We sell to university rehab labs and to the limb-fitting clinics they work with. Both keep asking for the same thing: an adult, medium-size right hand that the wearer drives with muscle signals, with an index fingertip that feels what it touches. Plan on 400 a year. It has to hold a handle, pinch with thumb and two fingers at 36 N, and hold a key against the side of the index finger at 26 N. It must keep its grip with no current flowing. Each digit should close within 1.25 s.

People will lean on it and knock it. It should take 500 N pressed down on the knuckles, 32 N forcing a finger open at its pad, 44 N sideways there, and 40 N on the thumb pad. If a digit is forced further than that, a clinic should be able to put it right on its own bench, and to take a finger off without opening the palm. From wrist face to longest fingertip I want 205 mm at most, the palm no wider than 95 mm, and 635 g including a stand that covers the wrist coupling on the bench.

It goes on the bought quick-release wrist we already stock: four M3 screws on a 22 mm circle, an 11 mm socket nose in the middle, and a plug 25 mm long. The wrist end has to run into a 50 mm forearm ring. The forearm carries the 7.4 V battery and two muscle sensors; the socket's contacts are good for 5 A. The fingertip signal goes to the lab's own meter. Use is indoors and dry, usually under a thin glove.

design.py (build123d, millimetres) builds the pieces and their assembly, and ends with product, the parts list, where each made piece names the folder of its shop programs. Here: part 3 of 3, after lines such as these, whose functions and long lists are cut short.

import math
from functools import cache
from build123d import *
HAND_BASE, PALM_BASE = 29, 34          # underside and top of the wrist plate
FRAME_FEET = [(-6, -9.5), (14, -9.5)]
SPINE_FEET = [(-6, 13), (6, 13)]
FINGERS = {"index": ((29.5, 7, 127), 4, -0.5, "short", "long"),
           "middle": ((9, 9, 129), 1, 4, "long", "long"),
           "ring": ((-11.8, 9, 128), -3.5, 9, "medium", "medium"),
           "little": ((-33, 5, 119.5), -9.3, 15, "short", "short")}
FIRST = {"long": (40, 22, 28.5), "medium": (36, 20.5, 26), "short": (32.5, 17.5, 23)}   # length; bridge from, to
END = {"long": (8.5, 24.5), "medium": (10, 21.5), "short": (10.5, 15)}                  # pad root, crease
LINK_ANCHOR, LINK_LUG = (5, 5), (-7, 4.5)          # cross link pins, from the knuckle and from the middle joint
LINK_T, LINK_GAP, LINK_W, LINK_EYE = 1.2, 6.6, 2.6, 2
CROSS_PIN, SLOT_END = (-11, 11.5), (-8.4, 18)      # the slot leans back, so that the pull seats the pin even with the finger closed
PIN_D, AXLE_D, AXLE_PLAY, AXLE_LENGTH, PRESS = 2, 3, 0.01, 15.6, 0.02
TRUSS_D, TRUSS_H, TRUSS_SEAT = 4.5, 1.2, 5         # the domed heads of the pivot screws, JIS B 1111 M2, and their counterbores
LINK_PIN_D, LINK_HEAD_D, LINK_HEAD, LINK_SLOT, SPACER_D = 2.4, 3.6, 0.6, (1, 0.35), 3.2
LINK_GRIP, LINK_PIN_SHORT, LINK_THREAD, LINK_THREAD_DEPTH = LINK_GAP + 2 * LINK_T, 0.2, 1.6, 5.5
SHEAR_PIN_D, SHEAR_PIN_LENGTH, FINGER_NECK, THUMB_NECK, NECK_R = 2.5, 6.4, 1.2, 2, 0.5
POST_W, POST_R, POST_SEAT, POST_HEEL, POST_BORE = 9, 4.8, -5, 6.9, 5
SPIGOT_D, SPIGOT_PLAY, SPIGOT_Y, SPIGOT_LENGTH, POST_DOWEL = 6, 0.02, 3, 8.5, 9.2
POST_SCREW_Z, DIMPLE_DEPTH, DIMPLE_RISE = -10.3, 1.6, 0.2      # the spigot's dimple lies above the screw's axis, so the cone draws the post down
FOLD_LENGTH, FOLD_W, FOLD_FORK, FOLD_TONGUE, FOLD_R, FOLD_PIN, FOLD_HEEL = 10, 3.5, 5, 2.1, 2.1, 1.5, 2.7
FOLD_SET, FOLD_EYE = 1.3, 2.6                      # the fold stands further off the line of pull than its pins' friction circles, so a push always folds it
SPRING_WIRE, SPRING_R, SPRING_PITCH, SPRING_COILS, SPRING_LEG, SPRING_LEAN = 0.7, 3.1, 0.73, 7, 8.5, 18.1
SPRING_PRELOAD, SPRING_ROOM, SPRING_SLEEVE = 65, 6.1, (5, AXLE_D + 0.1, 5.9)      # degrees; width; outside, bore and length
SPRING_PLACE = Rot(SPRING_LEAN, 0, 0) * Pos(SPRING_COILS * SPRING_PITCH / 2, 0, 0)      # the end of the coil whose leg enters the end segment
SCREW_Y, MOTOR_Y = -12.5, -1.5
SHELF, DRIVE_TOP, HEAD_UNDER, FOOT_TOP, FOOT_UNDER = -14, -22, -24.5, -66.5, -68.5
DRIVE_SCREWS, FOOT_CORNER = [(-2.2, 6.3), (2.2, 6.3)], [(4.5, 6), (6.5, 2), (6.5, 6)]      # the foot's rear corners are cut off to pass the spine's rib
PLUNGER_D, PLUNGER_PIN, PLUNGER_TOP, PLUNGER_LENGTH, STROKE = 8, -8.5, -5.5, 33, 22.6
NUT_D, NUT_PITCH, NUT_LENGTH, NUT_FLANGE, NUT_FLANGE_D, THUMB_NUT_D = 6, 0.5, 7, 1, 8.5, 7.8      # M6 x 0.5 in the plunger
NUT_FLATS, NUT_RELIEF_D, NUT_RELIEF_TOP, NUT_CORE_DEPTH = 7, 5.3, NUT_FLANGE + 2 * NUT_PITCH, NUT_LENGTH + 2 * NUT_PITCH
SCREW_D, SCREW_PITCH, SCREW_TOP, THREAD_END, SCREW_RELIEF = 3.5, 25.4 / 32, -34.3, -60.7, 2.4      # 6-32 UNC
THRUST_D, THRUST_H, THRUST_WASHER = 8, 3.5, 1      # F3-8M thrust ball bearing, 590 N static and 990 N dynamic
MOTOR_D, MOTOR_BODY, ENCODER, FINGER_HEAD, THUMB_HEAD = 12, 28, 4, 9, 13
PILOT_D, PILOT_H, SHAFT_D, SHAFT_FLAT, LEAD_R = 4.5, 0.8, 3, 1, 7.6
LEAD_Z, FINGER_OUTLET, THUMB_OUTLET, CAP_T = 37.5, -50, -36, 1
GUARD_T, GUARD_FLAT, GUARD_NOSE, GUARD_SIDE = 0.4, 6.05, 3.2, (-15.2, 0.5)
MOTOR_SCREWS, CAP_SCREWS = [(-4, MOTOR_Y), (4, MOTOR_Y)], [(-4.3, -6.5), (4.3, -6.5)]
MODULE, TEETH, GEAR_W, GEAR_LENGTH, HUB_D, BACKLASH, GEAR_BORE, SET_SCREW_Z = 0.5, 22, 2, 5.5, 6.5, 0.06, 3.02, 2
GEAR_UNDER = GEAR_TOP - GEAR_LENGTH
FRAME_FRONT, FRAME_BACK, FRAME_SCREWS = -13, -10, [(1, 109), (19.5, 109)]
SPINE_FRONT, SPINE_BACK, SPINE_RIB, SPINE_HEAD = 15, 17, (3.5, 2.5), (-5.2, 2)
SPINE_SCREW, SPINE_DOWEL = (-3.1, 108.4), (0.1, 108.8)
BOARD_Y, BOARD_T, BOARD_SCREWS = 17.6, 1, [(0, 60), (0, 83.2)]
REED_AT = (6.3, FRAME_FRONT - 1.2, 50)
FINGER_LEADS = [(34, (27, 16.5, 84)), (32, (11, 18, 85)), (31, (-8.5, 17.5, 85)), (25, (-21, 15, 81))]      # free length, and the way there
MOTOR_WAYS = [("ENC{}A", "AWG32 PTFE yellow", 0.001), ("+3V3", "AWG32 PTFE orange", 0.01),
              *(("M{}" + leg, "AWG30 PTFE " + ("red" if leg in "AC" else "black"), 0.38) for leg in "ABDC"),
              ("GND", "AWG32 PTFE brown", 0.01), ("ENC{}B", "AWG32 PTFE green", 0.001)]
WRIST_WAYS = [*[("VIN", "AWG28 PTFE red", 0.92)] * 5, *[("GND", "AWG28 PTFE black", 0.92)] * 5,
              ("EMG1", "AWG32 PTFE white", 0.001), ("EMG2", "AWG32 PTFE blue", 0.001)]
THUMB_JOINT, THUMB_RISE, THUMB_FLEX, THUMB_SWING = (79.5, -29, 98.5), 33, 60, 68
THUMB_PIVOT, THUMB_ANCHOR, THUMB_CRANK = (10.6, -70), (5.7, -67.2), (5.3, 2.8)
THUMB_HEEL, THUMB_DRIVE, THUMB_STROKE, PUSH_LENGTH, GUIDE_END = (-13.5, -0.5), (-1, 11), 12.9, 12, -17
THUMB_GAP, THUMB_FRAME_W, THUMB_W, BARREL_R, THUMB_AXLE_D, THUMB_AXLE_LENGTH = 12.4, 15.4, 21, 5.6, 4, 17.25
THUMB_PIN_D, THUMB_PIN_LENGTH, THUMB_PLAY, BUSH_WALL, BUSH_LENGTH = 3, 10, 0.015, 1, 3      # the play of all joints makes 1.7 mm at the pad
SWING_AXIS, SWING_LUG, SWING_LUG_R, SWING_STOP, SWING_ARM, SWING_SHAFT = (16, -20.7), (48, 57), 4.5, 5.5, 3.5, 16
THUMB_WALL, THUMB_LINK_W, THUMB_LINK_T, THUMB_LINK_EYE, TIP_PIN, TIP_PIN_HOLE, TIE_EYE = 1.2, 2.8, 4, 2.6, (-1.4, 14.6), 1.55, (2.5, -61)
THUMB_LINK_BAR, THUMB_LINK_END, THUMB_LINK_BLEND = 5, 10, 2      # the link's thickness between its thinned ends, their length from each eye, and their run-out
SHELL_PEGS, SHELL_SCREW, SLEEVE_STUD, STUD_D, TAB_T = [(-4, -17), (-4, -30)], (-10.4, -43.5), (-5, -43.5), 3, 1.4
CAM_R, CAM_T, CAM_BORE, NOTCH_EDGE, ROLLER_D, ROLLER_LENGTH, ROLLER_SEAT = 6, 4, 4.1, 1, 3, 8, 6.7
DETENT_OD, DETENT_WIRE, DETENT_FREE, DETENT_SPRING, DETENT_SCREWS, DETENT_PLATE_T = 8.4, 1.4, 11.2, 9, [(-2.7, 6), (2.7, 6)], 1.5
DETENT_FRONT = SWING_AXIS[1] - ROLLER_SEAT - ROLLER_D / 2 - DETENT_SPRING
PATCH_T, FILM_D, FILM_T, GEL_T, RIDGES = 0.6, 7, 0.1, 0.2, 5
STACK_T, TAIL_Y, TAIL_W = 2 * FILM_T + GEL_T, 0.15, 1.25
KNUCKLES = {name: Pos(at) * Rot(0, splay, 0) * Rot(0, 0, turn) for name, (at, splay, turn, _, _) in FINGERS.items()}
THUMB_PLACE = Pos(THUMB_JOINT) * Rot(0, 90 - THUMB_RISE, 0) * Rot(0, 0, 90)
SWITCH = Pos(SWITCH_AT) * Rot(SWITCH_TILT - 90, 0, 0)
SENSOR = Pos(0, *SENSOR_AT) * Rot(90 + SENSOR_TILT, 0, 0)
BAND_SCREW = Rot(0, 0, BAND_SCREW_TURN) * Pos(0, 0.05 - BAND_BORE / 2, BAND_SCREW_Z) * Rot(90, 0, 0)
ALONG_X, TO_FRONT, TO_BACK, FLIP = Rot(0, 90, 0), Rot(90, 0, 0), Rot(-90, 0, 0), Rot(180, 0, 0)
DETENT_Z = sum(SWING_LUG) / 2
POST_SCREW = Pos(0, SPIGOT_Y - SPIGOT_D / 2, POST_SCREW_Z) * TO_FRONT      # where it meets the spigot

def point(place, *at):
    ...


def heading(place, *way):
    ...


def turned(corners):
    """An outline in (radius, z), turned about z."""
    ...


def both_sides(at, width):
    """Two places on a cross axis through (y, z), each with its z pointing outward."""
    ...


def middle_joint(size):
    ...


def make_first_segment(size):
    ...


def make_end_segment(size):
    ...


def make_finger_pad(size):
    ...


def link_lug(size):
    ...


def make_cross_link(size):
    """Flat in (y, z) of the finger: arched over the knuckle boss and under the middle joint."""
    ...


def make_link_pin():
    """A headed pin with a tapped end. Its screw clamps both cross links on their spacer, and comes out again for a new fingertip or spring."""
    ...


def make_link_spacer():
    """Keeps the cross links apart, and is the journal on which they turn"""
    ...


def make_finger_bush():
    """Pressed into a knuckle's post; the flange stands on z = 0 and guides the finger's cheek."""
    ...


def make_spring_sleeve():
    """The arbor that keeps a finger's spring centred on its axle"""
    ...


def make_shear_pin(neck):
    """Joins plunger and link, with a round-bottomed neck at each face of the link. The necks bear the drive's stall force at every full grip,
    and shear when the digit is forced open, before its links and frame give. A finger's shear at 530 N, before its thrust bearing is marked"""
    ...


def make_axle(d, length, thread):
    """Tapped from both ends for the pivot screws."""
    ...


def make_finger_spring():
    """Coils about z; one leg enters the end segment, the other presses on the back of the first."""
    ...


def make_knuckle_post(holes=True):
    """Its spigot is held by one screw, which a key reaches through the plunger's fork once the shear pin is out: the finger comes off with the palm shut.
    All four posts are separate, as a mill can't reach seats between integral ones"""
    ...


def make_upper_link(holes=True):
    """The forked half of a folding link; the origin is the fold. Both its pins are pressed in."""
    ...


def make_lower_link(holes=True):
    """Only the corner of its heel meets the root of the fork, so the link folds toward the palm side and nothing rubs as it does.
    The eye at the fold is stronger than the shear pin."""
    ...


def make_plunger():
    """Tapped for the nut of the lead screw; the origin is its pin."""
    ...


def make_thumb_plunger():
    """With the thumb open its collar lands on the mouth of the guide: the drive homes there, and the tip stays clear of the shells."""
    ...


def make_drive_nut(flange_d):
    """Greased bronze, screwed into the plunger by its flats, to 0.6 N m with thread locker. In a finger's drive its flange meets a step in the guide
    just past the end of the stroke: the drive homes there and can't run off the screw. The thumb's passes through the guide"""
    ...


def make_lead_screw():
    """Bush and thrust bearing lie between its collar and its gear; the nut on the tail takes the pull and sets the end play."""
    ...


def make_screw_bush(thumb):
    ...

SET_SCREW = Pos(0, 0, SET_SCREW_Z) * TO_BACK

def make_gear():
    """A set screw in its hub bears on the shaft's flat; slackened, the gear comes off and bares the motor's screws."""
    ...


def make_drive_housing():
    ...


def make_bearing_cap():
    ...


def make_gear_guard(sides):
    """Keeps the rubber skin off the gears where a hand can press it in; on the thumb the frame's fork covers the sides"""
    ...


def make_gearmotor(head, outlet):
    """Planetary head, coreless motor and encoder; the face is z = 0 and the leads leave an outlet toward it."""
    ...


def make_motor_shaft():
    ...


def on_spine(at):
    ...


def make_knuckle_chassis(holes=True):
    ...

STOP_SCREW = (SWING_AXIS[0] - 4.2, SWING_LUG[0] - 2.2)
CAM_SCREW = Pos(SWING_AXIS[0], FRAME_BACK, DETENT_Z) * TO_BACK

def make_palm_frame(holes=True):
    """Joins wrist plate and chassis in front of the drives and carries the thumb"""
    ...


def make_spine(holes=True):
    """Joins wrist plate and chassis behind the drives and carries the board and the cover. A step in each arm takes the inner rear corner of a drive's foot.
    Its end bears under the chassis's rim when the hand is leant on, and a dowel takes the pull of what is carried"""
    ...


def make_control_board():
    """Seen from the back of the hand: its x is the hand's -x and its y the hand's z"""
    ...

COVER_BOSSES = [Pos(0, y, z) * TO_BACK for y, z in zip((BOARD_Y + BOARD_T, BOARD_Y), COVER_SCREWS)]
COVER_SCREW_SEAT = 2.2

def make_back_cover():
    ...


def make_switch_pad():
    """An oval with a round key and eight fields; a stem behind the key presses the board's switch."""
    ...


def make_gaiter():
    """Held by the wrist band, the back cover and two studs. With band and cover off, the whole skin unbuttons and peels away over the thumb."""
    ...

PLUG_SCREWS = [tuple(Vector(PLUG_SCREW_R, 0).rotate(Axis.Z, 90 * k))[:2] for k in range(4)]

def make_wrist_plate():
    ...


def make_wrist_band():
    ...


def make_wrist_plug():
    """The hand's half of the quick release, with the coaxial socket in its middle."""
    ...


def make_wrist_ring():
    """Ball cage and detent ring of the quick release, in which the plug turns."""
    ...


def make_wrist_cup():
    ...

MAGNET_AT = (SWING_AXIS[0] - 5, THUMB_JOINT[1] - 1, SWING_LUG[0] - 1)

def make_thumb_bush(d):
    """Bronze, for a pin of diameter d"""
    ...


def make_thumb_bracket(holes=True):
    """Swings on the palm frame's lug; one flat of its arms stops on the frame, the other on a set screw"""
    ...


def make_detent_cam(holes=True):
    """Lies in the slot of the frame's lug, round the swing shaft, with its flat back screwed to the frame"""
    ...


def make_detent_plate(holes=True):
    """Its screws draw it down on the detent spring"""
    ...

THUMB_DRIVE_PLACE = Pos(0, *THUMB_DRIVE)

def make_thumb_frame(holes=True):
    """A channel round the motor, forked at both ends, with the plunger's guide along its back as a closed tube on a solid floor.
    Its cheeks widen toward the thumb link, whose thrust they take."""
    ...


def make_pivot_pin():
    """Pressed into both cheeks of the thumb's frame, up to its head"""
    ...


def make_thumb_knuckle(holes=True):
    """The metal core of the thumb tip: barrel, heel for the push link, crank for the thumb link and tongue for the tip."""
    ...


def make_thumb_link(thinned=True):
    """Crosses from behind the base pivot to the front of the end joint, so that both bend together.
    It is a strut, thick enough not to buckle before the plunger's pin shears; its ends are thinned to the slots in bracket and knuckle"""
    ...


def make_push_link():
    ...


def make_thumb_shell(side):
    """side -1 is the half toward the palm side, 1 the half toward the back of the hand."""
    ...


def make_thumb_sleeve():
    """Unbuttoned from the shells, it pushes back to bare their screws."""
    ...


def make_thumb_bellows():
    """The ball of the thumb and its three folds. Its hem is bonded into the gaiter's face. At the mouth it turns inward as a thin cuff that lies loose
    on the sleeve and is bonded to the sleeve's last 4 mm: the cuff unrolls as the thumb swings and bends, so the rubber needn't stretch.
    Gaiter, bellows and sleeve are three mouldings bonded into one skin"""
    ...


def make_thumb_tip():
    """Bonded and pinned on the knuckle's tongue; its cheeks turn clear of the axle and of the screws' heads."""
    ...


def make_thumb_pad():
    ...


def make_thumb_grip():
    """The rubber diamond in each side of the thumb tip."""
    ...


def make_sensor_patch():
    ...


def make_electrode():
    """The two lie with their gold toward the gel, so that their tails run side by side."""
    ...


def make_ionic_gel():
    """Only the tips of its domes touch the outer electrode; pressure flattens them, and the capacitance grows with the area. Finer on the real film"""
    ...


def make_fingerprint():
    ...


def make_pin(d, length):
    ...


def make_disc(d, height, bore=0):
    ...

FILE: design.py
@cache
def make_screw(kind, d, length):
    """ISO 4762 cap, ISO 7045 pan, ISO 10642 countersunk, ISO 4026 set or ISO 4027 cone-point screw, or one with a truss or a wafer head."""
    cap_d, key = {1.6: (3, 1.5), 2: (3.8, 1.5), 2.5: (4.5, 2), 3: (5.5, 2.5), 4: (7, 3)}[d]
    pan = min(d, 2.8)
    head, top = {"cap": ([(d / 2, 0), (cap_d / 2, 0), (cap_d / 2, d, d / 10)], d), "pan": ([(d / 2, 0), (pan, 0), (pan, 0.8 * d, d / 2)], 0.8 * d),
                 "sunk": ([(d / 2, -0.62 * d), (1.12 * d, 0)], 0), "set": ([(d / 2, 0)], 0), "cone": ([(d / 2, 0)], 0),
                 "truss": ([(d / 2, 0), (TRUSS_D / 2, 0), (TRUSS_D / 2, 0.4), (1.3, TRUSS_H, 1.3)], TRUSS_H),
                 "wafer": ([(d / 2, 0), (LINK_HEAD_D / 2, 0), (LINK_HEAD_D / 2, LINK_HEAD, 0.3)], LINK_HEAD)}[kind]
    tip = d / 8 if kind == "cone" else 0.38 * d
    with BuildPart() as screw:
        add(turned([(0, -length), (tip, -length), (d / 2, d / 2 - tip - length), *head, (0, top)]))
        with BuildSketch(Plane.XY.offset(top)):
            if kind == "pan":
                Rectangle(d, d / 4)
                Rectangle(d / 4, d)
            else:
                RegularPolygon({"cap": key, "sunk": 0.67 * d, "truss": 0.65 * d}.get(kind, d / 2) / 2, 6, major_radius=False)
        extrude(amount=-d / 2, mode=Mode.SUBTRACT)
    return screw.part


@cache
def make_nut():
    with BuildPart() as nut:
        with BuildSketch():
            RegularPolygon(2, 6, major_radius=False)
            Circle(1, mode=Mode.SUBTRACT)
        extrude(amount=1.6)
    return nut.part


@cache
def make_reed_switch():
    with BuildPart() as switch:
        Box(2.6, 2.4, 11)
    return switch.part


if __name__ == "__main__":
    FLAT = Plane.YZ.location                                     # lays a flat piece's (x, y) on (y, z)
    across = lambda at, length: Pos(-length / 2, *at) * ALONG_X  # centres a pin on x = 0
    knuckles = list(KNUCKLES.values())
    firsts, ends = [f[3] for f in FINGERS.values()], [f[4] for f in FINGERS.values()]
    middles = [k * Pos(0, *middle_joint(size)) for k, size in zip(knuckles, firsts)]
    sized = lambda places, sizes, size: [p for p, s in zip(places, sizes) if s == size]
    link_sides = [Pos(x, 0, 0) * FLAT for x in (-LINK_GAP / 2 - LINK_T, LINK_GAP / 2)]
    fold_lean = math.degrees(math.asin((CROSS_PIN[0] - SCREW_Y) / (2 * FOLD_LENGTH)))
    fold = Pos(0, *CROSS_PIN) * Rot(-fold_lean, 0, 0) * Pos(0, -FOLD_SET, -FOLD_LENGTH)
    drives = knuckles + [THUMB_PLACE * THUMB_DRIVE_PLACE]
    plungers = [k * Pos(point(fold, 0, FOLD_SET, -FOLD_LENGTH)) for k in knuckles] + [THUMB_PLACE * Pos(0, THUMB_HEEL[0], THUMB_HEEL[1] - PUSH_LENGTH)]
    motors = [d * Pos(0, MOTOR_Y, FOOT_TOP) for d in drives]
    mesh = Rot(0, 0, 180 / TEETH)
    spindles = [d * Pos(0, SCREW_Y, 0) * Rot(0, 0, 180) for d in drives]
    gears = [d * Pos(0, MOTOR_Y, GEAR_UNDER) * mesh for d in drives] + [s * Pos(0, 0, GEAR_UNDER) for s in spindles]
    thrusts = [s * Pos(0, 0, FOOT_UNDER) * FLIP for s in spindles[:4]] + [spindles[4] * Pos(0, 0, FOOT_TOP)]
    nuts = [p * Pos(0, 0, PLUNGER_TOP - PLUNGER_PIN - PLUNGER_LENGTH - NUT_FLANGE) for p in plungers]
    link_eyes = [k * Pos(0, *at) for k, size in zip(knuckles, firsts) for at in (LINK_ANCHOR, link_lug(size))]
    sensor = middles[0] * SENSOR
    film = PATCH_T + 0.1
    detent = Pos(*SWING_AXIS, DETENT_Z) * TO_FRONT
    spring_foot, spring_head = ROLLER_SEAT + ROLLER_D / 2, SWING_AXIS[1] - DETENT_FRONT
    under_caps = [d * Pos(0, 0, FOOT_UNDER - cap) * Rot(0, 180, 0) for d, cap in zip(drives, [CAP_T] * 4 + [0])]
    screw_seats = [under * Pos(0, 0, GUARD_T * guarded) for under, guarded in zip(under_caps, (True, False, False, True, True))]

    assembly = Compound(children=[
        Pos() * make_wrist_cup(),  # Wrist cup-1
        Pos() * make_wrist_ring(),  # Wrist ring-1
        Pos() * make_wrist_plug(),  # Wrist plug-1
        *[Pos(*at, HAND_BASE - 3.5) * FLIP * make_screw("cap", 3, 8) for at in PLUG_SCREWS],  # Plug screw
        Pos() * make_wrist_plate(),  # Wrist plate-1
        Pos() * make_wrist_band(),  # Wrist band-1
        BAND_SCREW * make_screw("pan", 1.6, 4),  # Band screw-1
        *[Pos(*at, HAND_BASE) * FLIP * make_screw("sunk", 3, 10) for at in FRAME_FEET + SPINE_FEET],  # Foot screw
        Pos() * make_palm_frame(),  # Palm frame-1
        Pos() * make_spine(),  # Spine-1
        Pos() * make_knuckle_chassis(),  # Knuckle chassis-1
        *[Pos(x, FRAME_FRONT, z) * TO_FRONT * make_screw("sunk", 2.5, 8) for x, z in FRAME_SCREWS],  # Frame screw
        on_spine(SPINE_SCREW) * Pos(0, 0, SPINE_BACK - SPINE_FRONT) * make_screw("cap", 2, 6),  # Spine screw-1
        Pos(0, BOARD_Y, 0) * TO_BACK * Rot(0, 0, 180) * make_control_board(),  # Control board-1
        *[Pos(x, BOARD_Y + BOARD_T, z) * TO_BACK * make_screw("pan", 2, 4) for x, z in BOARD_SCREWS],  # Board screw
        Pos() * make_back_cover(),  # Back cover-1
        *[at * Pos(0, 0, COVER_SCREW_SEAT) * make_screw("pan", 2, 6) for at in COVER_BOSSES[:1]],  # Cover screw long
        *[at * Pos(0, 0, COVER_SCREW_SEAT) * make_screw("pan", 2, 5) for at in COVER_BOSSES[1:]],  # Cover screw short
        SWITCH * make_switch_pad(),  # Switch pad-1
        Pos() * make_gaiter(),  # Gaiter-1

        *[k * make_drive_housing() for k in knuckles],  # Drive housing
        *[m * make_gearmotor(FINGER_HEAD, FINGER_OUTLET) for m in motors[:4]],  # Finger gearmotor
        *[m * mesh * make_motor_shaft() for m in motors[:4]],  # Finger motor shaft
        motors[4] * make_gearmotor(THUMB_HEAD, THUMB_OUTLET),  # Thumb gearmotor-1
        motors[4] * mesh * make_motor_shaft(),  # Thumb motor shaft-1
        *[g * make_gear() for g in gears],  # Gear
        *[g * SET_SCREW * Pos(0, 0, SHAFT_FLAT + 2) * make_screw("set", 2, 2) for g in gears],  # Set screw
        *[s * make_lead_screw() for s in spindles],  # Lead screw
        *[s * Pos(0, 0, GEAR_UNDER - 1.6) * make_nut() for s in spindles],  # Gear nut
        *[t * make_disc(THRUST_D - 0.02, THRUST_H - THRUST_WASHER - 0.02, SHAFT_D + 0.2) for t in thrusts],  # Screw bearing outer
        *[t * Pos(0, 0, THRUST_H - THRUST_WASHER) * make_disc(THRUST_D - 0.2, THRUST_WASHER, SHAFT_D) for t in thrusts],  # Screw bearing inner
        *[s * make_screw_bush(False) for s in spindles[:4]],  # Screw bush
        spindles[4] * make_screw_bush(True),  # Thumb screw bush-1
        *[k * Pos(0, 0, FOOT_UNDER - CAP_T) * make_bearing_cap() for k in knuckles],  # Bearing cap
        *[under_caps[k] * make_gear_guard(True) for k in (0, 3)],  # Finger gear guard
        under_caps[4] * make_gear_guard(False),  # Thumb gear guard-1
        *[seat * Pos(*at) * make_screw("cap", 1.6, 4) for seat in screw_seats for at in CAP_SCREWS],  # Cap screw
        *[seat * Pos(*at) * make_screw("cap", 1.6, 6) for seat in screw_seats for at in MOTOR_SCREWS],  # Motor screw
        *[p * make_plunger() for p in plungers[:4]],  # Plunger
        plungers[4] * make_thumb_plunger(),  # Thumb plunger-1
        *[n * make_drive_nut(NUT_FLANGE_D) for n in nuts[:4]],  # Drive nut
        nuts[4] * make_drive_nut(THUMB_NUT_D),  # Thumb nut-1

        *[k * make_knuckle_post() for k in knuckles],  # Knuckle post
        *[k * POST_SCREW * Pos(0, 0, 6 + 3 / 8 + DIMPLE_RISE - DIMPLE_DEPTH) * make_screw("cone", 3, 6) for k in knuckles],  # Post screw
        *[k * Pos(*at, HEAD_UNDER) * FLIP * make_screw("cap", 2, 6) for k in knuckles for at in DRIVE_SCREWS],  # Drive screw
        *[k * Pos(0, y, z) * make_pin(2, 6) for k in knuckles for y, z in ((POST_DOWEL, POST_SEAT - 3), (MOTOR_Y, HEAD_UNDER + 0.2))],  # Dowel
        on_spine(SPINE_DOWEL) * Pos(0, 0, -4) * make_pin(2, 6),  # Dowel-9
        *[k * side * make_finger_bush() for k in knuckles for side in both_sides((0, 0), POST_W)],  # Finger bush
        *[j * across((0, 0), AXLE_LENGTH) * make_axle(AXLE_D - AXLE_PLAY, AXLE_LENGTH, 2) for j in knuckles + middles],  # Finger axle
        *[j * side * make_screw("truss", 2, 5) for j in knuckles + middles for side in both_sides((0, 0), AXLE_LENGTH)],  # Axle screw
        *[k * make_first_segment("long") for k in sized(knuckles, firsts, "long")],  # First segment long
        *[k * make_first_segment("medium") for k in sized(knuckles, firsts, "medium")],  # First segment medium
        *[k * make_first_segment("short") for k in sized(knuckles, firsts, "short")],  # First segment short
        *[k * side * make_cross_link("long") for k in sized(knuckles, firsts, "long") for side in link_sides],  # Cross link long
        *[k * side * make_cross_link("medium") for k in sized(knuckles, firsts, "medium") for side in link_sides],  # Cross link medium
        *[k * side * make_cross_link("short") for k in sized(knuckles, firsts, "short") for side in link_sides],  # Cross link short
        *[eye * ALONG_X * make_link_pin() for eye in link_eyes],  # Link pin
        *[eye * ALONG_X * Pos(0, 0, LINK_GRIP / 2) * make_screw("wafer", LINK_THREAD, 4) for eye in link_eyes],  # Link screw
        *[eye * across((0, 0), LINK_GAP) * make_link_spacer() for eye in link_eyes],  # Link spacer
        *[m * SPRING_PLACE * Plane(origin=(0, 0, 0), x_dir=(0, 1, 0), z_dir=(-1, 0, 0)).location * make_finger_spring() for m in middles],  # Finger spring
        *[m * across((0, 0), SPRING_SLEEVE[2]) * make_spring_sleeve() for m in middles],  # Spring sleeve
        *[m * make_end_segment("long") for m in sized(middles, ends, "long")],  # End segment long
        *[m * make_end_segment("medium") for m in sized(middles, ends, "medium")],  # End segment medium
        *[m * make_end_segment("short") for m in sized(middles, ends, "short")],  # End segment short
        *[m * make_finger_pad("long") for m in sized(middles, ends, "long")],  # Finger pad long
        *[m * make_finger_pad("medium") for m in sized(middles, ends, "medium")],  # Finger pad medium
        *[m * make_finger_pad("short") for m in sized(middles, ends, "short")],  # Finger pad short
        *[k * fold * make_upper_link() for k in knuckles],  # Upper link
        *[k * fold * make_lower_link() for k in knuckles],  # Lower link
        *[k * across(CROSS_PIN, 14) * make_pin(PIN_D, 14) for k in knuckles],  # Cross pin
        *[k * fold * across((0, 0), 5) * make_pin(FOLD_PIN, 5) for k in knuckles],  # Fold pin
        *[p * ALONG_X * make_shear_pin(FINGER_NECK) for p in plungers[:4]],  # Shear pin

        Pos() * make_thumb_bracket(),  # Thumb bracket-1
        Pos(*SWING_AXIS, DETENT_Z - SWING_SHAFT / 2) * make_pin(4, SWING_SHAFT),  # Swing shaft-1
        Pos(*SWING_AXIS, DETENT_Z) * make_detent_cam(),  # Detent cam-1
        CAM_SCREW * make_screw("sunk", 2, 8),  # Cam screw-1
        detent * Pos(0, -ROLLER_LENGTH / 2, ROLLER_SEAT) * TO_BACK * make_pin(ROLLER_D, ROLLER_LENGTH),  # Detent roller-1
        detent * Pos(0, 0, spring_foot) * make_disc(DETENT_OD, DETENT_SPRING, DETENT_OD - 2 * DETENT_WIRE),  # Detent spring-1
        detent * Pos(0, 0, spring_head) * make_detent_plate(),  # Detent plate-1
        *[detent * Pos(*at, spring_head + DETENT_PLATE_T) * make_screw("sunk", 2, 6) for at in DETENT_SCREWS],  # Detent screw
        Pos(STOP_SCREW[0], SWING_AXIS[1] + SWING_STOP + 5.4, STOP_SCREW[1]) * TO_BACK * make_screw("set", 4, 6),  # Stop screw-1
        Pos(MAGNET_AT) * ALONG_X * make_disc(3, 2),  # Magnet-1
        Pos(REED_AT) * make_reed_switch(),  # Reed switch-1
        THUMB_PLACE * make_thumb_frame(),  # Thumb frame-1
        THUMB_PLACE * both_sides(THUMB_PIVOT, THUMB_FRAME_W)[0] * make_pivot_pin(),  # Thumb pivot pin-1
        *[THUMB_PLACE * side * FLIP * make_thumb_bush(THUMB_PIN_D) for side in both_sides(THUMB_PIVOT, THUMB_GAP - 0.2)],  # Pivot bush
        *[THUMB_PLACE * side * FLIP * make_thumb_bush(THUMB_AXLE_D) for side in both_sides((0, 0), THUMB_GAP - 0.2)],  # Knuckle bush
        THUMB_PLACE * make_thumb_knuckle(),  # Thumb knuckle-1
        THUMB_PLACE * Pos(-THUMB_LINK_BAR / 2, 0, 0) * FLAT * make_thumb_link(),  # Thumb link-1
        THUMB_PLACE * Pos(-FOLD_W / 2, *THUMB_HEEL) * FLAT * make_push_link(),  # Push link-1
        *[THUMB_PLACE * across(at, THUMB_PIN_LENGTH) * make_pin(THUMB_PIN_D, THUMB_PIN_LENGTH) for at in (THUMB_ANCHOR, THUMB_CRANK)],  # Thumb pin
        THUMB_PLACE * across(THUMB_HEEL, THUMB_PIN_LENGTH) * make_pin(PIN_D, THUMB_PIN_LENGTH),  # Heel pin-1
        plungers[4] * ALONG_X * make_shear_pin(THUMB_NECK),  # Plunger pin-1
        THUMB_PLACE * across((0, 0), THUMB_AXLE_LENGTH) * make_axle(THUMB_AXLE_D, THUMB_AXLE_LENGTH, 3),  # Thumb axle-1
        *[THUMB_PLACE * side * make_screw("sunk", 3, 6) for side in both_sides((0, 0), THUMB_W)],  # Thumb screw
        THUMB_PLACE * make_thumb_tip(),  # Thumb tip-1
        THUMB_PLACE * across(TIP_PIN, 18) * make_pin(1.5, 18),  # Tip pin-1
        THUMB_PLACE * make_thumb_pad(),  # Thumb pad-1
        *[THUMB_PLACE * Pos(x, 0, 0) * FLAT * make_thumb_grip() for x in (-8.6, 7.6)],  # Thumb grip
        THUMB_PLACE * make_thumb_shell(-1),  # Thumb shell front-1
        THUMB_PLACE * make_thumb_shell(1),  # Thumb shell back-1
        *[THUMB_PLACE * side * make_screw("sunk", 2, 4) for side in both_sides(SHELL_SCREW, THUMB_FRAME_W + 2 * TAB_T)],  # Shell screw
        THUMB_PLACE * make_thumb_sleeve(),  # Thumb sleeve-1
        Pos() * make_thumb_bellows(),  # Thumb bellows-1

        sensor * make_sensor_patch(),  # Sensor patch-1
        *[sensor * Pos(0, 0, film + z) * Rot(turn, 0, 0) * make_electrode() for z, turn in ((0, 0), (STACK_T, 180))],  # Electrode
        sensor * Pos(0, 0, film + FILM_T) * make_ionic_gel(),  # Ionic gel-1
        sensor * Pos(0, 0, film + STACK_T) * make_fingerprint(),  # Fingerprint-1
    ])

    def copies(piece, *numbers):
        return [f"{piece}-{n}" for n in numbers]

    def made(name, material, finish, **more):
        return {name: {"folder": name.lower().replace(" ", "_"), "material": material, "finish": finish, **more}}

    def thread(male, d, pitch, start, end):
        return {"male": male, "d": d, "pitch": pitch, "from": start, "to": end}

    def put(what, place=Pos(), way=None, travel=30):
        return {"put": [what] if isinstance(what, str) else what, **({"from": heading(place, *way), "travel": travel} if way else {})}

    def moulded_on(pad):
        return {"put": [pad], "in_place": "poured"}

    def hinge(name, on, moves, place, at, axis=(1, 0, 0), **more):
        return {"name": name, "type": "hinge", "on": on, "moves": moves, "at": point(place, 0, *at), "axis": heading(place, *axis), **more}

    def loop(first, second, place, at):
        return {"between": [first, second], "at": point(place, 0, *at), "axis": heading(place, 1, 0, 0)}

    ALLOY, DARK, CARBON, RUBBER, TAN = "aluminium 7075-T6", "black anodised", "#181a21", "#1c1c1d rubber", "#a8946a anodised"
    MOTOR = "coreless DC motor 12 x 28, 6 V 3 W, 11600 rpm, 4.9 mNm/A, 3.2 ohm, built to order with encoder and gearhead "
    HARD, SCREW_BEARING = "stainless steel 420", "thrust ball bearing F3-8M 3x8x3.5"
    A2 = {"finish": "stainless steel", "material": "stainless steel 304"}
    motor_threads = [thread(False, 1.6, 0.35, [x, 0, 0], [x, 0, 4.2]) for x, _ in MOTOR_SCREWS]
    plunger_end = PLUNGER_TOP - PLUNGER_PIN - PLUNGER_LENGTH
    nut_seat = [thread(False, NUT_D, NUT_PITCH, [0, 0, plunger_end], [0, 0, plunger_end + NUT_LENGTH])]
    pieces = {
        **made("Wrist cup", "ABS", "#e9eae2 plastic"), **made("Wrist plate", ALLOY, "aluminium"), **made("Wrist band", "aluminium 6061-T6", "aluminium"),
        **made("Palm frame", ALLOY, "aluminium"), **made("Spine", ALLOY, "aluminium"), **made("Knuckle chassis", ALLOY, "aluminium"),
        **made("Control board", "FR4", "green"), **made("Back cover", "PC-ABS", CARBON + " plastic"), **made("Switch pad", "rubber EPDM", RUBBER),

        **made("Gaiter", "rubber CR", RUBBER), **made("Drive housing", "aluminium 6061-T6", "aluminium"), **made("Gear", "brass C360", "brass"),
        **made("Lead screw", HARD, "stainless steel", threads=[thread(True, SCREW_D, SCREW_PITCH, [0, 0, SCREW_TOP], [0, 0, THREAD_END])]),
        **made("Plunger", ALLOY, "aluminium", threads=nut_seat), **made("Thumb plunger", ALLOY, "aluminium", threads=nut_seat),
        **made("Finger gear guard", "stainless steel 304", "stainless steel"), **made("Thumb gear guard", "stainless steel 304", "stainless steel"),
        **made("Bearing cap", "stainless spring steel 301", "stainless steel"), **made("Knuckle post", ALLOY, "aluminium"),
        **made("Finger axle", HARD, "stainless steel"), **made("Link pin", "stainless steel 304", "stainless steel"),
        **made("Link spacer", HARD, "stainless steel"), **made("Spring sleeve", "acetal (POM)", "black plastic"),
        **made("Finger spring", "spring steel", "zinc steel", flexible=True),
        **made("Upper link", ALLOY, TAN), **made("Lower link", ALLOY, TAN),      # undyed hard anodising
        **made("Shear pin", "brass C360", "brass"), **made("Plunger pin", "brass C360", "brass"),
        **made("Thumb bracket", ALLOY, DARK), **made("Thumb frame", ALLOY, DARK), **made("Thumb knuckle", ALLOY, DARK),
        **made("Thumb link", HARD, "blackened steel"), **made("Push link", "brass C260", "brass"),
        **made("Thumb axle", HARD, "stainless steel"), **made("Thumb pivot pin", HARD, "stainless steel"), **made("Detent cam", HARD, "stainless steel"),
        **made("Detent spring", "spring steel", "zinc steel"), **made("Detent plate", "stainless steel 304", "stainless steel"),
        **made("Thumb tip", "PA6-GF30", CARBON + " plastic"), **made("Thumb pad", "silicone", RUBBER), **made("Thumb grip", "rubber EPDM", RUBBER),
        **made("Thumb shell front", "PC-ABS", CARBON + " plastic"), **made("Thumb shell back", "PC-ABS", CARBON + " plastic"),
        **made("Thumb sleeve", "rubber CR", RUBBER), **made("Thumb bellows", "rubber CR", RUBBER),
        **made("Sensor patch", "silicone", "clear"), **made("Electrode", "PET", "gold"), **made("Fingerprint", "silicone", "#e0b47c plastic"),
        "Ionic gel": {"bought": "PVA ionic gel film disc 7 x 0.2", "finish": "clear", "material": "silicone", "grams": 0.01},
        "Wrist plug": {"bought": "quick-release prosthetic wrist with detent and 4-pole coaxial socket", "finish": "blackened steel", "grams": 40},
        "Wrist ring": {"bought": "quick-release prosthetic wrist with detent and 4-pole coaxial socket", "finish": "stainless steel", "grams": 20},
        "Finger gearmotor": {"bought": MOTOR + "8:1", "finish": "stainless steel", "grams": 24, "threads": motor_threads},
        "Finger motor shaft": {"bought": MOTOR + "8:1", "finish": "steel", "grams": 1},
        "Thumb gearmotor": {"bought": MOTOR + "16:1", "finish": "stainless steel", "grams": 27, "threads": motor_threads},
        "Thumb motor shaft": {"bought": MOTOR + "16:1", "finish": "steel", "grams": 1},
        "Screw bearing outer": {"bought": SCREW_BEARING, "finish": "steel", "grams": 0.55},
        "Screw bearing inner": {"bought": SCREW_BEARING, "finish": "steel", "grams": 0.3},
        "Reed switch": {"bought": "moulded reed switch 11 x 2.6 x 2.4 with leads, 0.5 A", "finish": "black plastic", "grams": 0.2},
        "Thumb screw": {"bought": "ISO10642 M3x6", "finish": "brass"},
        "Tip pin": {"bought": "ISO2338 1.5x18", **A2},
        **{name: {"bought": kind, **A2, "threads": [thread(True, d, pitch, [0, 0, 0], [0, 0, -length])]} for name, (kind, d, pitch, length) in {
            "Axle screw": ("A2 truss head socket screw M2x5", 2, 0.4, 5), "Link screw": ("A2 wafer head socket screw M1.6x4", LINK_THREAD, 0.35, 4),
            "Post screw": ("A2 cone point set screw ISO 4027 M3x6", 3, 0.5, 6)}.items()},
        **{name: {"bought": size} for name, size in {
            "Plug screw": "ISO4762 M3x8", "Band screw": "ISO7045 M1.6x4", "Foot screw": "ISO10642 M3x10", "Frame screw": "ISO10642 M2.5x8",
            "Spine screw": "ISO4762 M2x6", "Board screw": "ISO7045 M2x4", "Cover screw long": "ISO7045 M2x6", "Cover screw short": "ISO7045 M2x5",
            "Cap screw": "ISO4762 M1.6x4", "Motor screw": "ISO4762 M1.6x6", "Drive screw": "ISO4762 M2x6",
            "Gear nut": "ISO4032 M2", "Dowel": "ISO2338 2x6", "Detent screw": "ISO10642 M2x6", "Stop screw": "ISO4026 M4x6", "Magnet": "MAGNET 3x2",
            "Set screw": "ISO4026 M2x2", "Cam screw": "ISO10642 M2x8", "Shell screw": "ISO10642 M2x4"}.items()},
        **{name: {"bought": f"hardened stainless dowel pin ISO 8734 {size} C1", "finish": "stainless steel", "material": HARD} for name, size in {
            "Cross pin": "2x14", "Fold pin": "1.5x5", "Swing shaft": "4x16", "Thumb pin": "3x10", "Heel pin": "2x10", "Detent roller": "3x8"}.items()}}
    for name in ("Screw bush", "Thumb screw bush", "Pivot bush", "Knuckle bush", "Finger bush"):
        pieces |= made(name, "phosphor bronze", "bronze")
    for name in ("Drive nut", "Thumb nut"):
        pieces |= made(name, "phosphor bronze", "bronze", threads=[thread(False, SCREW_D, SCREW_PITCH, [0, 0, 0], [0, 0, NUT_LENGTH]),
                                                                   thread(True, NUT_D, NUT_PITCH, [0, 0, NUT_LENGTH], [0, 0, NUT_RELIEF_TOP])])
    for size in FIRST:
        pieces |= made(f"First segment {size}", "aluminium A356-T6", CARBON + " anodised") | made(f"Cross link {size}", "stainless spring steel 301", "stainless steel")
        pieces |= made(f"End segment {size}", "PA6-GF30", CARBON + " plastic") | made(f"Finger pad {size}", "silicone", RUBBER)

    bodies = {"stand": ["Wrist cup-1", "Wrist ring-1"],
              "palm": ["Wrist plug-1", "Wrist plate-1", "Wrist band-1", "Band screw-1", "Palm frame-1", "Spine-1", "Knuckle chassis-1", "Control board-1",
                       "Back cover-1", "Switch pad-1", "Gaiter-1", "Thumb bellows-1", "Stop screw-1", "Reed switch-1", "Spine screw-1", "Dowel-9",
                       "Detent cam-1", "Cam screw-1", *copies("Plug screw", 1, 2, 3, 4), *copies("Foot screw", 1, 2, 3, 4),
                       *(c for piece in ("Frame screw", "Board screw") for c in copies(piece, 1, 2)), "Cover screw long-1", "Cover screw short-1"],
              "thumb": []}
    joints = [hinge("wrist turn", "stand", "palm", Pos(0, 0, HAND_BASE - 10), (0, 0), (0, 0, 1), range=[-115, 115], holds_by=["Wrist ring-1", "Wrist plug-1"])]
    # The four screws that clamp PC-ABS have a nylon patch and go in dry. Every other screw and nut is set with medium thread locker.
    # The switch pad is self-adhesive, and peels off to bare the cover's screws.
    joins = [["Wrist cup-1", "Wrist ring-1", "snap"], ["Switch pad-1", "Back cover-1", "glue"], ["Dowel-9", "Knuckle chassis-1", "press"],
             ["Gaiter-1", "Knuckle chassis-1", "press"], ["Gaiter-1", "Palm frame-1", "press"], ["Thumb bellows-1", "Gaiter-1", "glue"], ["Reed switch-1", "Palm frame-1", "glue"]]
    drive_joints, loops, couples, springs, driven, tools, groups, fitting = [], [], [], [], [], [], [], []

    # The five drives: gearmotor, spur pair, lead screw, plunger
    for n, (digit, place) in enumerate(zip([*FINGERS, "thumb"], drives), 1):
        carrier, housing, motor = ("thumb", "Thumb frame-1", ["Thumb gearmotor-1", "Thumb motor shaft-1"]) if digit == "thumb" else \
                                  ("palm", f"Drive housing-{n}", [f"Finger gearmotor-{n}", f"Finger motor shaft-{n}"])
        screw, pinion, wheel, nut = f"Lead screw-{n}", f"Gear-{n}", f"Gear-{n + 5}", f"Gear nut-{n}"
        plunger = "Thumb plunger-1" if digit == "thumb" else f"Plunger-{n}"
        outer, inner, set_screws = f"Screw bearing outer-{n}", f"Screw bearing inner-{n}", copies("Set screw", n, n + 5)
        drive_nut, bush, *cap = ("Thumb nut-1", "Thumb screw bush-1") if digit == "thumb" else (f"Drive nut-{n}", f"Screw bush-{n}", f"Bearing cap-{n}")
        guards = {"index": ["Finger gear guard-1"], "little": ["Finger gear guard-2"], "thumb": ["Thumb gear guard-1"]}.get(digit, [])
        screws = copies("Cap screw", 2 * n - 1, 2 * n) + copies("Motor screw", 2 * n - 1, 2 * n)
        bodies[carrier] += [housing, motor[0], outer, bush, *cap, *guards, *screws]
        bodies |= {f"{digit} rotor": [motor[1], pinion, set_screws[0]], f"{digit} screw": [screw, wheel, inner, nut, set_screws[1]], f"{digit} plunger": [plunger, drive_nut]}
        joins += [[nut, screw, "glue"]]      # the gear's nut sets the end play, and its thread locker keeps it
        drive_joints += [hinge(f"{digit} {part}", carrier, f"{digit} {part}", place, (y, FOOT_TOP - 1), (0, 0, 1)) for part, y in (("rotor", MOTOR_Y), ("screw", SCREW_Y))]
        drive_joints += [hinge(f"{digit} plunger", carrier, f"{digit} plunger", place, (SCREW_Y, -34), (0, 0, 1),
                               range=[0, THUMB_STROKE] if digit == "thumb" else [-STROKE, 0]) | {"type": "slide"}]
        couples += [{"follows": f"{digit} screw", "drive": f"{digit} plunger", "ratio": -360 / SCREW_PITCH, "between": [screw, drive_nut]},
                    {"follows": f"{digit} rotor", "drive": f"{digit} screw", "ratio": -1, "between": [pinion, wheel]}]
        # On the battery the motor runs 14000 rpm, and gives 3.7 mNm at its rated 0.75 A and 8.8 at the 1.8 A limit. Head 90% (thumb 80%), gears and bush 94%, screw 42%.
        # The 4.8 degree thread locks itself, so a grip takes more than the rated current only for the moment of squeezing, and is held with none.
        driven += [{"joint": "thumb flexion", "by": motor, "rated": 1.45, "peak": 3.5, "speed": 54} if digit == "thumb" else
                   {"joint": f"{digit} knuckle", "by": motor, "rated": 0.98, "peak": 2.34, "speed": 92}]
        from_foot = lambda *whats: [put(what, place, (0, 0, -1), 25) for what in whats]
        if digit == "thumb":
            spindle = [*from_foot(bush), put([outer, inner], place, (0, 0, 1), 75), put("@thumb spindle", place, (0, 0, 1), 85)]
        else:
            spindle = [put(f"@{digit} spindle", place, (0, 0, -1), 75), *from_foot(bush, [outer, inner])]
        groups += [{"group": f"{digit} ram", "steps": [put(plunger), put(drive_nut, place, (0, 0, -1), 10)]},
                   {"group": f"{digit} spindle", "steps": [put(screw), put(f"@{digit} ram", place, (0, 0, 1))]},
                   {"group": f"{digit} drive", "steps": [
                       put(housing), *spindle, {"put": motor, "path": [heading(place, 0, 0, PILOT_H + 0.1), heading(place, 0, 25, 0)]},
                       *from_foot(*cap, *guards, screws, pinion, wheel, nut), *(put(s, gears[k], (0, 1, 0), 10) for s, k in zip(set_screws, (n - 1, n + 4)))]}]

    # The four fingers
    sensor_stack = ["Sensor patch-1", "Electrode-1", "Ionic gel-1", "Electrode-2", "Fingerprint-1"]
    for n, (digit, place, first, end) in enumerate(zip(FINGERS, knuckles, firsts, ends), 1):
        k, m, pair = firsts[:n].count(first), ends[:n].count(end), (2 * n - 1, 2 * n)
        segment, links, pins = f"First segment {first}-{k}", copies(f"Cross link {first}", 2 * k - 1, 2 * k), copies("Link pin", *pair)
        tip, pad, post, spring = f"End segment {end}-{m}", f"Finger pad {end}-{m}", f"Knuckle post-{n}", f"Finger spring-{n}"
        upper, lower, cross, fold_pin, shear = (f"{piece}-{n}" for piece in ("Upper link", "Lower link", "Cross pin", "Fold pin", "Shear pin"))
        bushes, dowels = copies("Finger bush", *pair), copies("Dowel", *pair)
        axles, screws, spacers = copies("Finger axle", n, n + 4), copies("Axle screw", *pair, pair[0] + 8, pair[1] + 8), copies("Link spacer", *pair)
        link_screws, drive_screws = copies("Link screw", *pair), copies("Drive screw", *pair)
        post_screw, sleeve = (f"{piece}-{n}" for piece in ("Post screw", "Spring sleeve"))
        bodies["palm"] += [post, *bushes, *dowels, post_screw, *drive_screws]
        bodies[f"{digit} plunger"] += [shear]
        bodies |= {f"{digit} first": [segment, *axles, *screws, spring, sleeve], f"{digit} end": [tip, pad] + sensor_stack * (digit == "index"),
                   f"{digit} cross links": links + pins + link_screws + spacers, f"{digit} lower link": [lower], f"{digit} upper link": [upper, cross, fold_pin]}
        joins += [[pad, tip, "overmould"], [cross, upper, "press"], [fold_pin, upper, "press"], [shear, f"Plunger-{n}", "press"],
                  *([axle, segment, "press"] for axle in axles), *([bush, post, "press"] for bush in bushes),
                  *([dowel, "Knuckle chassis-1", "press"] for dowel in dowels)]
        # At 90 degrees the pads reach the palm; index and middle finger then dent the hollow rubber ball of the thumb.
        # The finger's spring holds the knuckle against the finger's weight, through the eye in which the cross links hold the end segment.
        joints += [hinge(f"{digit} knuckle", "palm", f"{digit} first", place, (0, 0), range=[0, 90], after={f"{digit} fold": 0}, holds_by=[spacers[1], tip]),
                   hinge(f"{digit} middle joint", f"{digit} first", f"{digit} end", place, middle_joint(first), range=[0, 73]),
                   hinge(f"{digit} cross links", "palm", f"{digit} cross links", place, LINK_ANCHOR, range=[0, 90])]
        drive_joints += [hinge(f"{digit} lower link", f"{digit} plunger", f"{digit} lower link", plungers[n - 1], (0, 0), range=[-1, 55]),
                         hinge(f"{digit} fold", f"{digit} lower link", f"{digit} upper link", place * fold, (0, 0), (-1, 0, 0), range=[0, 100], after={f"{digit} plunger": 0})]
        loops += [loop(f"{digit} cross links", f"{digit} end", place, link_lug(first)), loop(f"{digit} upper link", f"{digit} first", place, CROSS_PIN)]
        coil = middles[n - 1] * SPRING_PLACE
        springs += [{"copy": spring, "from": [f"{digit} first", point(coil, -SPRING_COILS * SPRING_PITCH, SPRING_R, -SPRING_LEG)],
                     "to": [f"{digit} end", point(coil, 0, SPRING_R, SPRING_LEG)]}]
        tools += [{"on": pad, "at": point(middles[n - 1], 0, -17, END[end][1] + 11), "payload_kg": 1.8}]      # half of the 36 N tripod grip
        groups += [{"group": f"{digit} post", "steps": [put(post), put(spacers[0], place, (-1, 0, 0), 10),
                                                        put(bushes[0], place, (-1, 0, 0), 10), put(bushes[1], place, (1, 0, 0), 10)]},
                   {"group": f"{digit} spring", "steps": [put(spring), put(sleeve, place, (-1, 0, 0), 10)]},
                   {"group": f"{digit} tip", "steps": [put(tip), moulded_on(pad), put(f"@{digit} spring", coil, (0, 0, -1), 15), put(spacers[1], place, (-1, 0, 0), 10)]},
                   {"group": f"{digit} link", "steps": [put(upper), put(lower, place, (0, -1, 0), 10), put(fold_pin, place, (-1, 0, 0), 10)]},
                   {"group": f"{digit} finger", "steps": [
                       put(segment), {"put": links, "path": [heading(place, 0, 2.5, -4), heading(place, 0, 0, -55)]}, put(f"@{digit} post", place, (0, 0, -1), 20),
                       put(f"@{digit} tip", place, (0, 0, 1), 20), put(axles, place, (1, 0, 0), 20), put(screws[0::2], place, (-1, 0, 0), 10),
                       put(screws[1::2], place, (1, 0, 0), 10), put(pins, place, (-1, 0, 0), 20), put(link_screws, place, (1, 0, 0), 10)]}]
        fitting += [put(dowels[0], place, (0, 0, 1), 10), put(dowels[1], place, (0, 0, -1), 10), put(f"@{digit} finger", place, (0, 0, 1), 110),
                    put(post_screw, place, (0, -1, 0), 15), put(f"@{digit} drive", place, (0, 0, -1), 80),
                    {"put": drive_screws, "path": [heading(place, 0, 0, -7), heading(place, 0, 20, 0)]},
                    put(f"@{digit} link", place, (0, -1, 0), 20), put(cross, place, (-1, 0, 0), 20), put(shear, place, (-1, 0, 0), 9)]

    # The thumb
    T = THUMB_PLACE
    shells, grips = ["Thumb shell front-1", "Thumb shell back-1"], copies("Thumb grip", 1, 2)
    bodies["thumb"] += ["Thumb pivot pin-1", "Thumb axle-1", "Thumb sleeve-1", *shells, *copies("Shell screw", 1, 2), *copies("Thumb screw", 1, 2)]
    bodies["thumb plunger"] += ["Plunger pin-1"]
    pivot_bushes, knuckle_bushes = copies("Pivot bush", 1, 2), copies("Knuckle bush", 1, 2)
    bodies |= {"thumb bracket": ["Thumb bracket-1", "Swing shaft-1", "Detent spring-1", "Detent plate-1", *copies("Detent screw", 1, 2), "Magnet-1", "Thumb pin-1", *pivot_bushes],
               "thumb tip": ["Thumb knuckle-1", "Thumb tip-1", "Thumb pad-1", "Tip pin-1", *grips, "Thumb pin-2", "Heel pin-1", *knuckle_bushes],
               "thumb link": ["Thumb link-1"], "push link": ["Push link-1"], "detent roller": ["Detent roller-1"]}
    joins += [["Swing shaft-1", "Thumb bracket-1", "press"], ["Thumb pin-1", "Thumb bracket-1", "press"], ["Magnet-1", "Thumb bracket-1", "glue"],
              ["Thumb pivot pin-1", "Thumb frame-1", "press"], ["Plunger pin-1", "Thumb plunger-1", "press"], ["Thumb pad-1", "Thumb tip-1", "overmould"],
              *([piece, "Thumb knuckle-1", "press"] for piece in ("Thumb pin-2", "Heel pin-1", *knuckle_bushes)),
              *([bush, "Thumb bracket-1", "press"] for bush in pivot_bushes), *([piece, "Thumb frame-1", "press"] for piece in ("Thumb axle-1", "Thumb screw bush-1")),
              ["Tip pin-1", "Thumb knuckle-1", "glue"], *([piece, "Thumb tip-1", "glue"] for piece in ("Thumb knuckle-1", *grips)),
              ["Thumb bellows-1", "Thumb sleeve-1", "glue"],
              ["Sensor patch-1", "Finger pad long-1", "glue"], ["Fingerprint-1", "Sensor patch-1", "glue"]]
    joints += [hinge("thumb swing", "palm", "thumb bracket", Pos(*SWING_AXIS, DETENT_Z), (0, 0), (0, 0, -1), range=[0, THUMB_SWING], holds_by=["Detent roller-1", "Detent cam-1"]),
               hinge("thumb flexion", "thumb bracket", "thumb", T, THUMB_PIVOT, (-1, 0, 0), range=[0, THUMB_FLEX]),
               hinge("thumb end joint", "thumb", "thumb tip", T, (0, 0), (-1, 0, 0), range=[0, 57]),
               hinge("thumb link", "thumb bracket", "thumb link", T, THUMB_ANCHOR, (-1, 0, 0), range=[0, 62]), *drive_joints,
               hinge("push link", "thumb plunger", "push link", plungers[4], (0, 0), (-1, 0, 0), range=[-1, 29]),
               hinge("detent", "thumb bracket", "detent roller", detent * Pos(0, 0, ROLLER_SEAT), (0, 0), (0, 0, 1), range=[0, CAM_R + ROLLER_D / 2 - ROLLER_SEAT + 0.1]) | {"type": "slide"}]
    springs += [{"copy": "Detent spring-1", "from": ["thumb bracket", point(detent, 0, 0, spring_head)], "to": ["detent roller", point(detent, 0, 0, spring_foot)]}]
    loops += [loop("thumb link", "thumb tip", T, THUMB_CRANK), loop("push link", "thumb tip", T, THUMB_HEEL)]
    tools += [{"on": "Thumb pad-1", "at": point(T, 0, 8, 24), "payload_kg": 2.6}]      # the 26 N key grip

    front, back, below = (Pos(), (0, -1, 0)), (Pos(), (0, 1, 0)), (Pos(), (0, 0, -1))
    order = [*groups,
             {"group": "bushed bracket", "steps": [put("Thumb bracket-1"), put(pivot_bushes[0], *front), put(pivot_bushes[1], *back), put("Magnet-1", Pos(), (-1, 0, 0))]},
             {"group": "frame", "steps": [
                 put("Palm frame-1"), put("Detent cam-1", *front), put("Cam screw-1", *back), put("Reed switch-1", *front), put("@bushed bracket", *front),
                 put("Swing shaft-1", *below), put("Detent roller-1", *front), put("Detent spring-1", *front), put("Detent plate-1", *front),
                 put(copies("Detent screw", 1, 2), *front), put("Stop screw-1", *back)]},
             {"group": "thumb linkage", "steps": [put("Thumb knuckle-1"), put(knuckle_bushes[0], *front), put(knuckle_bushes[1], *back), put("Thumb link-1", T, (0, 1, 0)),
                                                  put("Thumb pin-2", *front)]},
             {"group": "padded tip", "steps": [put("Thumb tip-1"), put("Thumb pad-1", T, (0, 1, 0)), put(grips[0], *front), put(grips[1], *back)]},
             put("Knuckle chassis-1"), *fitting, put("@frame", *front), put(copies("Frame screw", 1, 2), *front), put("Dowel-9", *back),
             put("Spine-1", *back), put("Spine screw-1", *back), put("Wrist plate-1", *below), put(copies("Foot screw", 1, 2, 3, 4), *below),
             put(["Wrist plug-1", "Wrist ring-1"], *below), put(copies("Plug screw", 1, 2, 3, 4), *below, 35),
             put("Control board-1", *back), put(copies("Board screw", 1, 2), *back), put("Gaiter-1", *front, 50),
             put("@thumb drive", T, (0, 0, 1)), put("Thumb pivot pin-1", *front), put("@thumb linkage", T, (0, 0.6, 0.8)), put("Thumb pin-1", *front),
             put("Push link-1", T, (0, -1, 0)), put(["Heel pin-1", "Plunger pin-1"], *front),
             put("Thumb sleeve-1", T, (0, 0, 1), 100),
             *(put(what, *side, 12) | {"aside": {"Thumb sleeve-1": heading(T, 0, 0, -8)}}      # the sleeve is pushed back
               for what, side in zip(shells + copies("Shell screw", 1, 2), (front, back) * 2)), put("Thumb bellows-1", T, (0, 0, 1), 130),
             put("@padded tip", T, (0, 0, 1)), put(["Thumb axle-1", "Tip pin-1"], *front), put("Thumb screw-1", *front), put("Thumb screw-2", *back),
             put("Back cover-1", *back), put(["Cover screw long-1", "Cover screw short-1"], *back), put("Switch pad-1", *back), put("Wrist band-1", *below, 35),
             put("Band screw-1", BAND_SCREW, (0, 0, 1)), *(put(layer, sensor, (0, 0, 1), 10) for layer in sensor_stack), put("Wrist cup-1", *below)]

    # Rails: VIN, 7.4 V and 4.6 A at the peak, comes from the battery in the wearer's socket through the wrist's coaxial socket to J1 and fuse F1
    # (the board's hardware holds each motor to 1.8 A and all five together to 4.6 A, and timer U5 cuts each to 0.45 A after 3 s; F11 to F15 guard against a shorted driver);
    # +3V3, 60 mA from regulator U2, feeds controller, radio and encoders. The socket's power switch cuts the drives.
    # Motors and encoders: index U11 and J2, middle U12 and J3, ring U13 and J4, little U14 and J5, thumb U15 and J6, each by its own lead.
    # Inputs: the two muscle signals J1.11 and J1.12, the thumb's reed switch J6.9, the grip key SW1. The fingertip's flat lead goes to a meter outside.
    def outlet(motor, place, turn):
        place = place * Rot(0, 0, turn) * Pos(0, LEAD_R, LEAD_Z)
        pins = {str(k + 1): point(place, 0.72 * (k % 3 - 1), 0.72 * (k // 3 - 1), 0) for k in range(len(MOTOR_WAYS))}
        return {"on": motor, "by": "lead", "at": place.position, "out": heading(place, 0, 0, -1), "row": heading(place, 1, 0, 0), "pins": pins}

    def socket(reference):
        return {"board": "Control board-1", "ref": reference, "keyed": "numbered plugs, in the order of the fingers"}

    def wires(ways, source, n=0):
        return [[net.format(n), f"{source}.{k}", f"board.{k}", wire, amps] for k, (net, wire, amps) in enumerate(ways, 1)]

    def hold(place, at, along, **how):
        return {**how, "at": point(place, *at), "along": heading(place, *along)}

    harnesses = [{"name": f"{digit.title()} lead", "after": "Control board-1",
                  "ends": {"motor": outlet(f"Finger gearmotor-{n}", motors[n - 1], FINGER_OUTLET), "board": socket(f"J{n + 1}")},
                  "runs": [["motor", length, via, "board"]], "wires": wires(MOTOR_WAYS, "motor", n)}
                 for n, (digit, (length, via)) in enumerate(zip(FINGERS, FINGER_LEADS), 1)]
    harnesses += [
        {"name": "Wrist lead", "after": "Control board-1",
         "ends": {"wrist": {"on": "Wrist plug-1", "by": "lead", "at": [0, 0, PALM_BASE], "out": [0, 0, 1], "row": [-1, 0, 0], "pitch": 0.85}, "board": socket("J1")},
         "runs": [["wrist", 36, [-5, 4, 42], [-12.5, 12, 41], "board"]], "wires": wires(WRIST_WAYS, "wrist")},
        {"name": "Thumb lead", "after": "Thumb pivot pin-1",
         "ends": {"motor": outlet("Thumb gearmotor-1", motors[4], THUMB_OUTLET), "board": socket("J6"),
                  "reed": {"on": "Reed switch-1", "by": "lead", "at": Vector(REED_AT) + (0, 0, 5.5), "out": [0, 0, 1], "row": [1, 0, 0], "pitch": 0.8}},
         "holds": {"thumb": hold(T, (4.3, 3.6, -44), (0, 0, -1), by="tape", on="Thumb gearmotor-1"),
                   "root": hold(T, (4.5, 7.2, -59.5), (0, 0.6, -0.8), tie="Thumb frame-1"),
                   "palm": hold(Pos(), (-2.7, -11.7, 51), (0, 0, -1), tie="Palm frame-1")},
         "runs": [["motor", 25, "thumb", 18, "root", 50, point(T, 4, 15.5, -68), [5, -24, 69], [-2, -15.5, 59], "palm", 50, [-1, -5, 45], [8, 4, 43], [13, 12, 41], "board"],
                  ["reed", 19, [2.5, -14.5, 59], "palm"]],
         "wires": wires(MOTOR_WAYS, "motor", 5) + [["REED", "reed.1", "board.9", "AWG32 PTFE white", 0.001], ["GND", "reed.2", "board.10", "AWG32 PTFE blue", 0.001]]},
        {"name": "Sensor lead",
         "ends": {**{f"plate{k}": {"on": f"Electrode-{k}", "by": "solder", "at": point(sensor, -6.4, y, z), "out": heading(sensor, *out)}
                     for k, y, z, out in ((1, 0.8, film + FILM_T, (-0.8, 0, 0.6)), (2, -0.8, film + STACK_T - FILM_T, (0, 0, -1)))},
                  "meter": {"by": "open", "body": "palm", "at": [24, 27, 66], "out": [0, 0, 1], "row": [1, 0, 0], "pitch": 0.7}},
         "holds": {"fork": hold(sensor, (-6.7, 0, -8), (0, 0, -1)),
                   "tip": hold(middles[0], (-4.7, 3.1, 13), (0.1, 0.22, -1), by="tape", on="End segment long-1"),
                   "cover": hold(Pos(), (24, 23.5, 88), (0, 0.05, -1), by="tape", on="Back cover-1")},
         "runs": [["plate1", 15, "fork"], ["plate2", 9, "fork"],
                  {"via": ["fork", 0, *(point(middles[0], *at) for at in ((-7, -6.5, 36), (-7, -3.5, 25), (-6, 0.4, 19.5))), "tip"],
                   "cover": "bonded", "dressed": True},
                  {"via": ["tip", 120, point(knuckles[0], -2, 30, 15), "cover", 23, "meter"], "cover": "bonded"}],
         "wires": [[f"PLATE{k}", f"plate{k}.1", f"meter.{k}", "AWG32 silicone orange", 0.001] for k in (1, 2)]}]

    fingers = lambda angle, names=FINGERS: {f"{name} {joint}": value for name in names for joint, value in (("knuckle", angle), ("fold", 0))}      # pulled links stay straight
    product = {
        "name": "Myoelectric hand with tactile fingertip", "yearly": 400,
        "pieces": pieces, "bodies": bodies, "joins": joins, "joints": joints, "loops": loops, "couples": couples, "springs": springs,
        "stops": [{"joint": "thumb swing", "at": 0, "between": ["Thumb bracket-1", "Palm frame-1"]},
                  {"joint": "thumb swing", "at": THUMB_SWING, "between": ["Thumb bracket-1", "Stop screw-1"]},
                  {"joint": "thumb plunger", "at": 0, "between": ["Thumb plunger-1", "Thumb frame-1"]}],
        "followers": [{"joint": "detent", "between": ["Detent roller-1", "Detent cam-1"], "toward": -1}],
        "limbs": [{"name": "grip key", "of": "Switch pad-1", "box": [[-3.6, -3.6, -3], [3.6, 3.6, 2]], "at": point(SWITCH, 0, -3.6, 0.5),
                   "axis": [-1, 0, 0], "range": [0, 8]}],
        "slings": [["Thumb bellows-1", "palm", "thumb"]],      # a thin rubber boot, bonded to the gaiter and to the sleeve
        "harnesses": harnesses, "drives": driven, "tools": tools, "order": order,
        "show": [{"move": fingers(38, ("index",)) | fingers(60, ("middle", "ring", "little")), "seconds": 0.8}, {"move": {"thumb flexion": 35}, "seconds": 0.7},      # key grip
                 {"move": fingers(0) | {"thumb flexion": 0}, "seconds": 0.8}, {"move": {"thumb swing": THUMB_SWING, "wrist turn": -35}, "seconds": 0.9},
                 {"move": fingers(26, ("index",)) | fingers(32, ("middle",)) | fingers(80, ("ring", "little")) | {"thumb flexion": 30}, "seconds": 1},      # tripod grip
                 {"move": fingers(0) | {"thumb flexion": 0}, "seconds": 0.9}, {"move": {"thumb swing": 0, "wrist turn": 0}, "seconds": 0.9}],
        "spec": {"grams": 635, "volts": 7.4,
                 "loads": [{"on": "Knuckle chassis-1", "newtons": 500, "way": [0, 0, -1]}, {"on": "Finger pad long-2", "newtons": 32, "way": [0, 1, 0]},
                           {"on": "Finger pad long-2", "newtons": 44, "way": [1, 0, 0]}, {"on": "Thumb pad-1", "newtons": 40, "way": heading(T, 0, -1, 0)}]}}
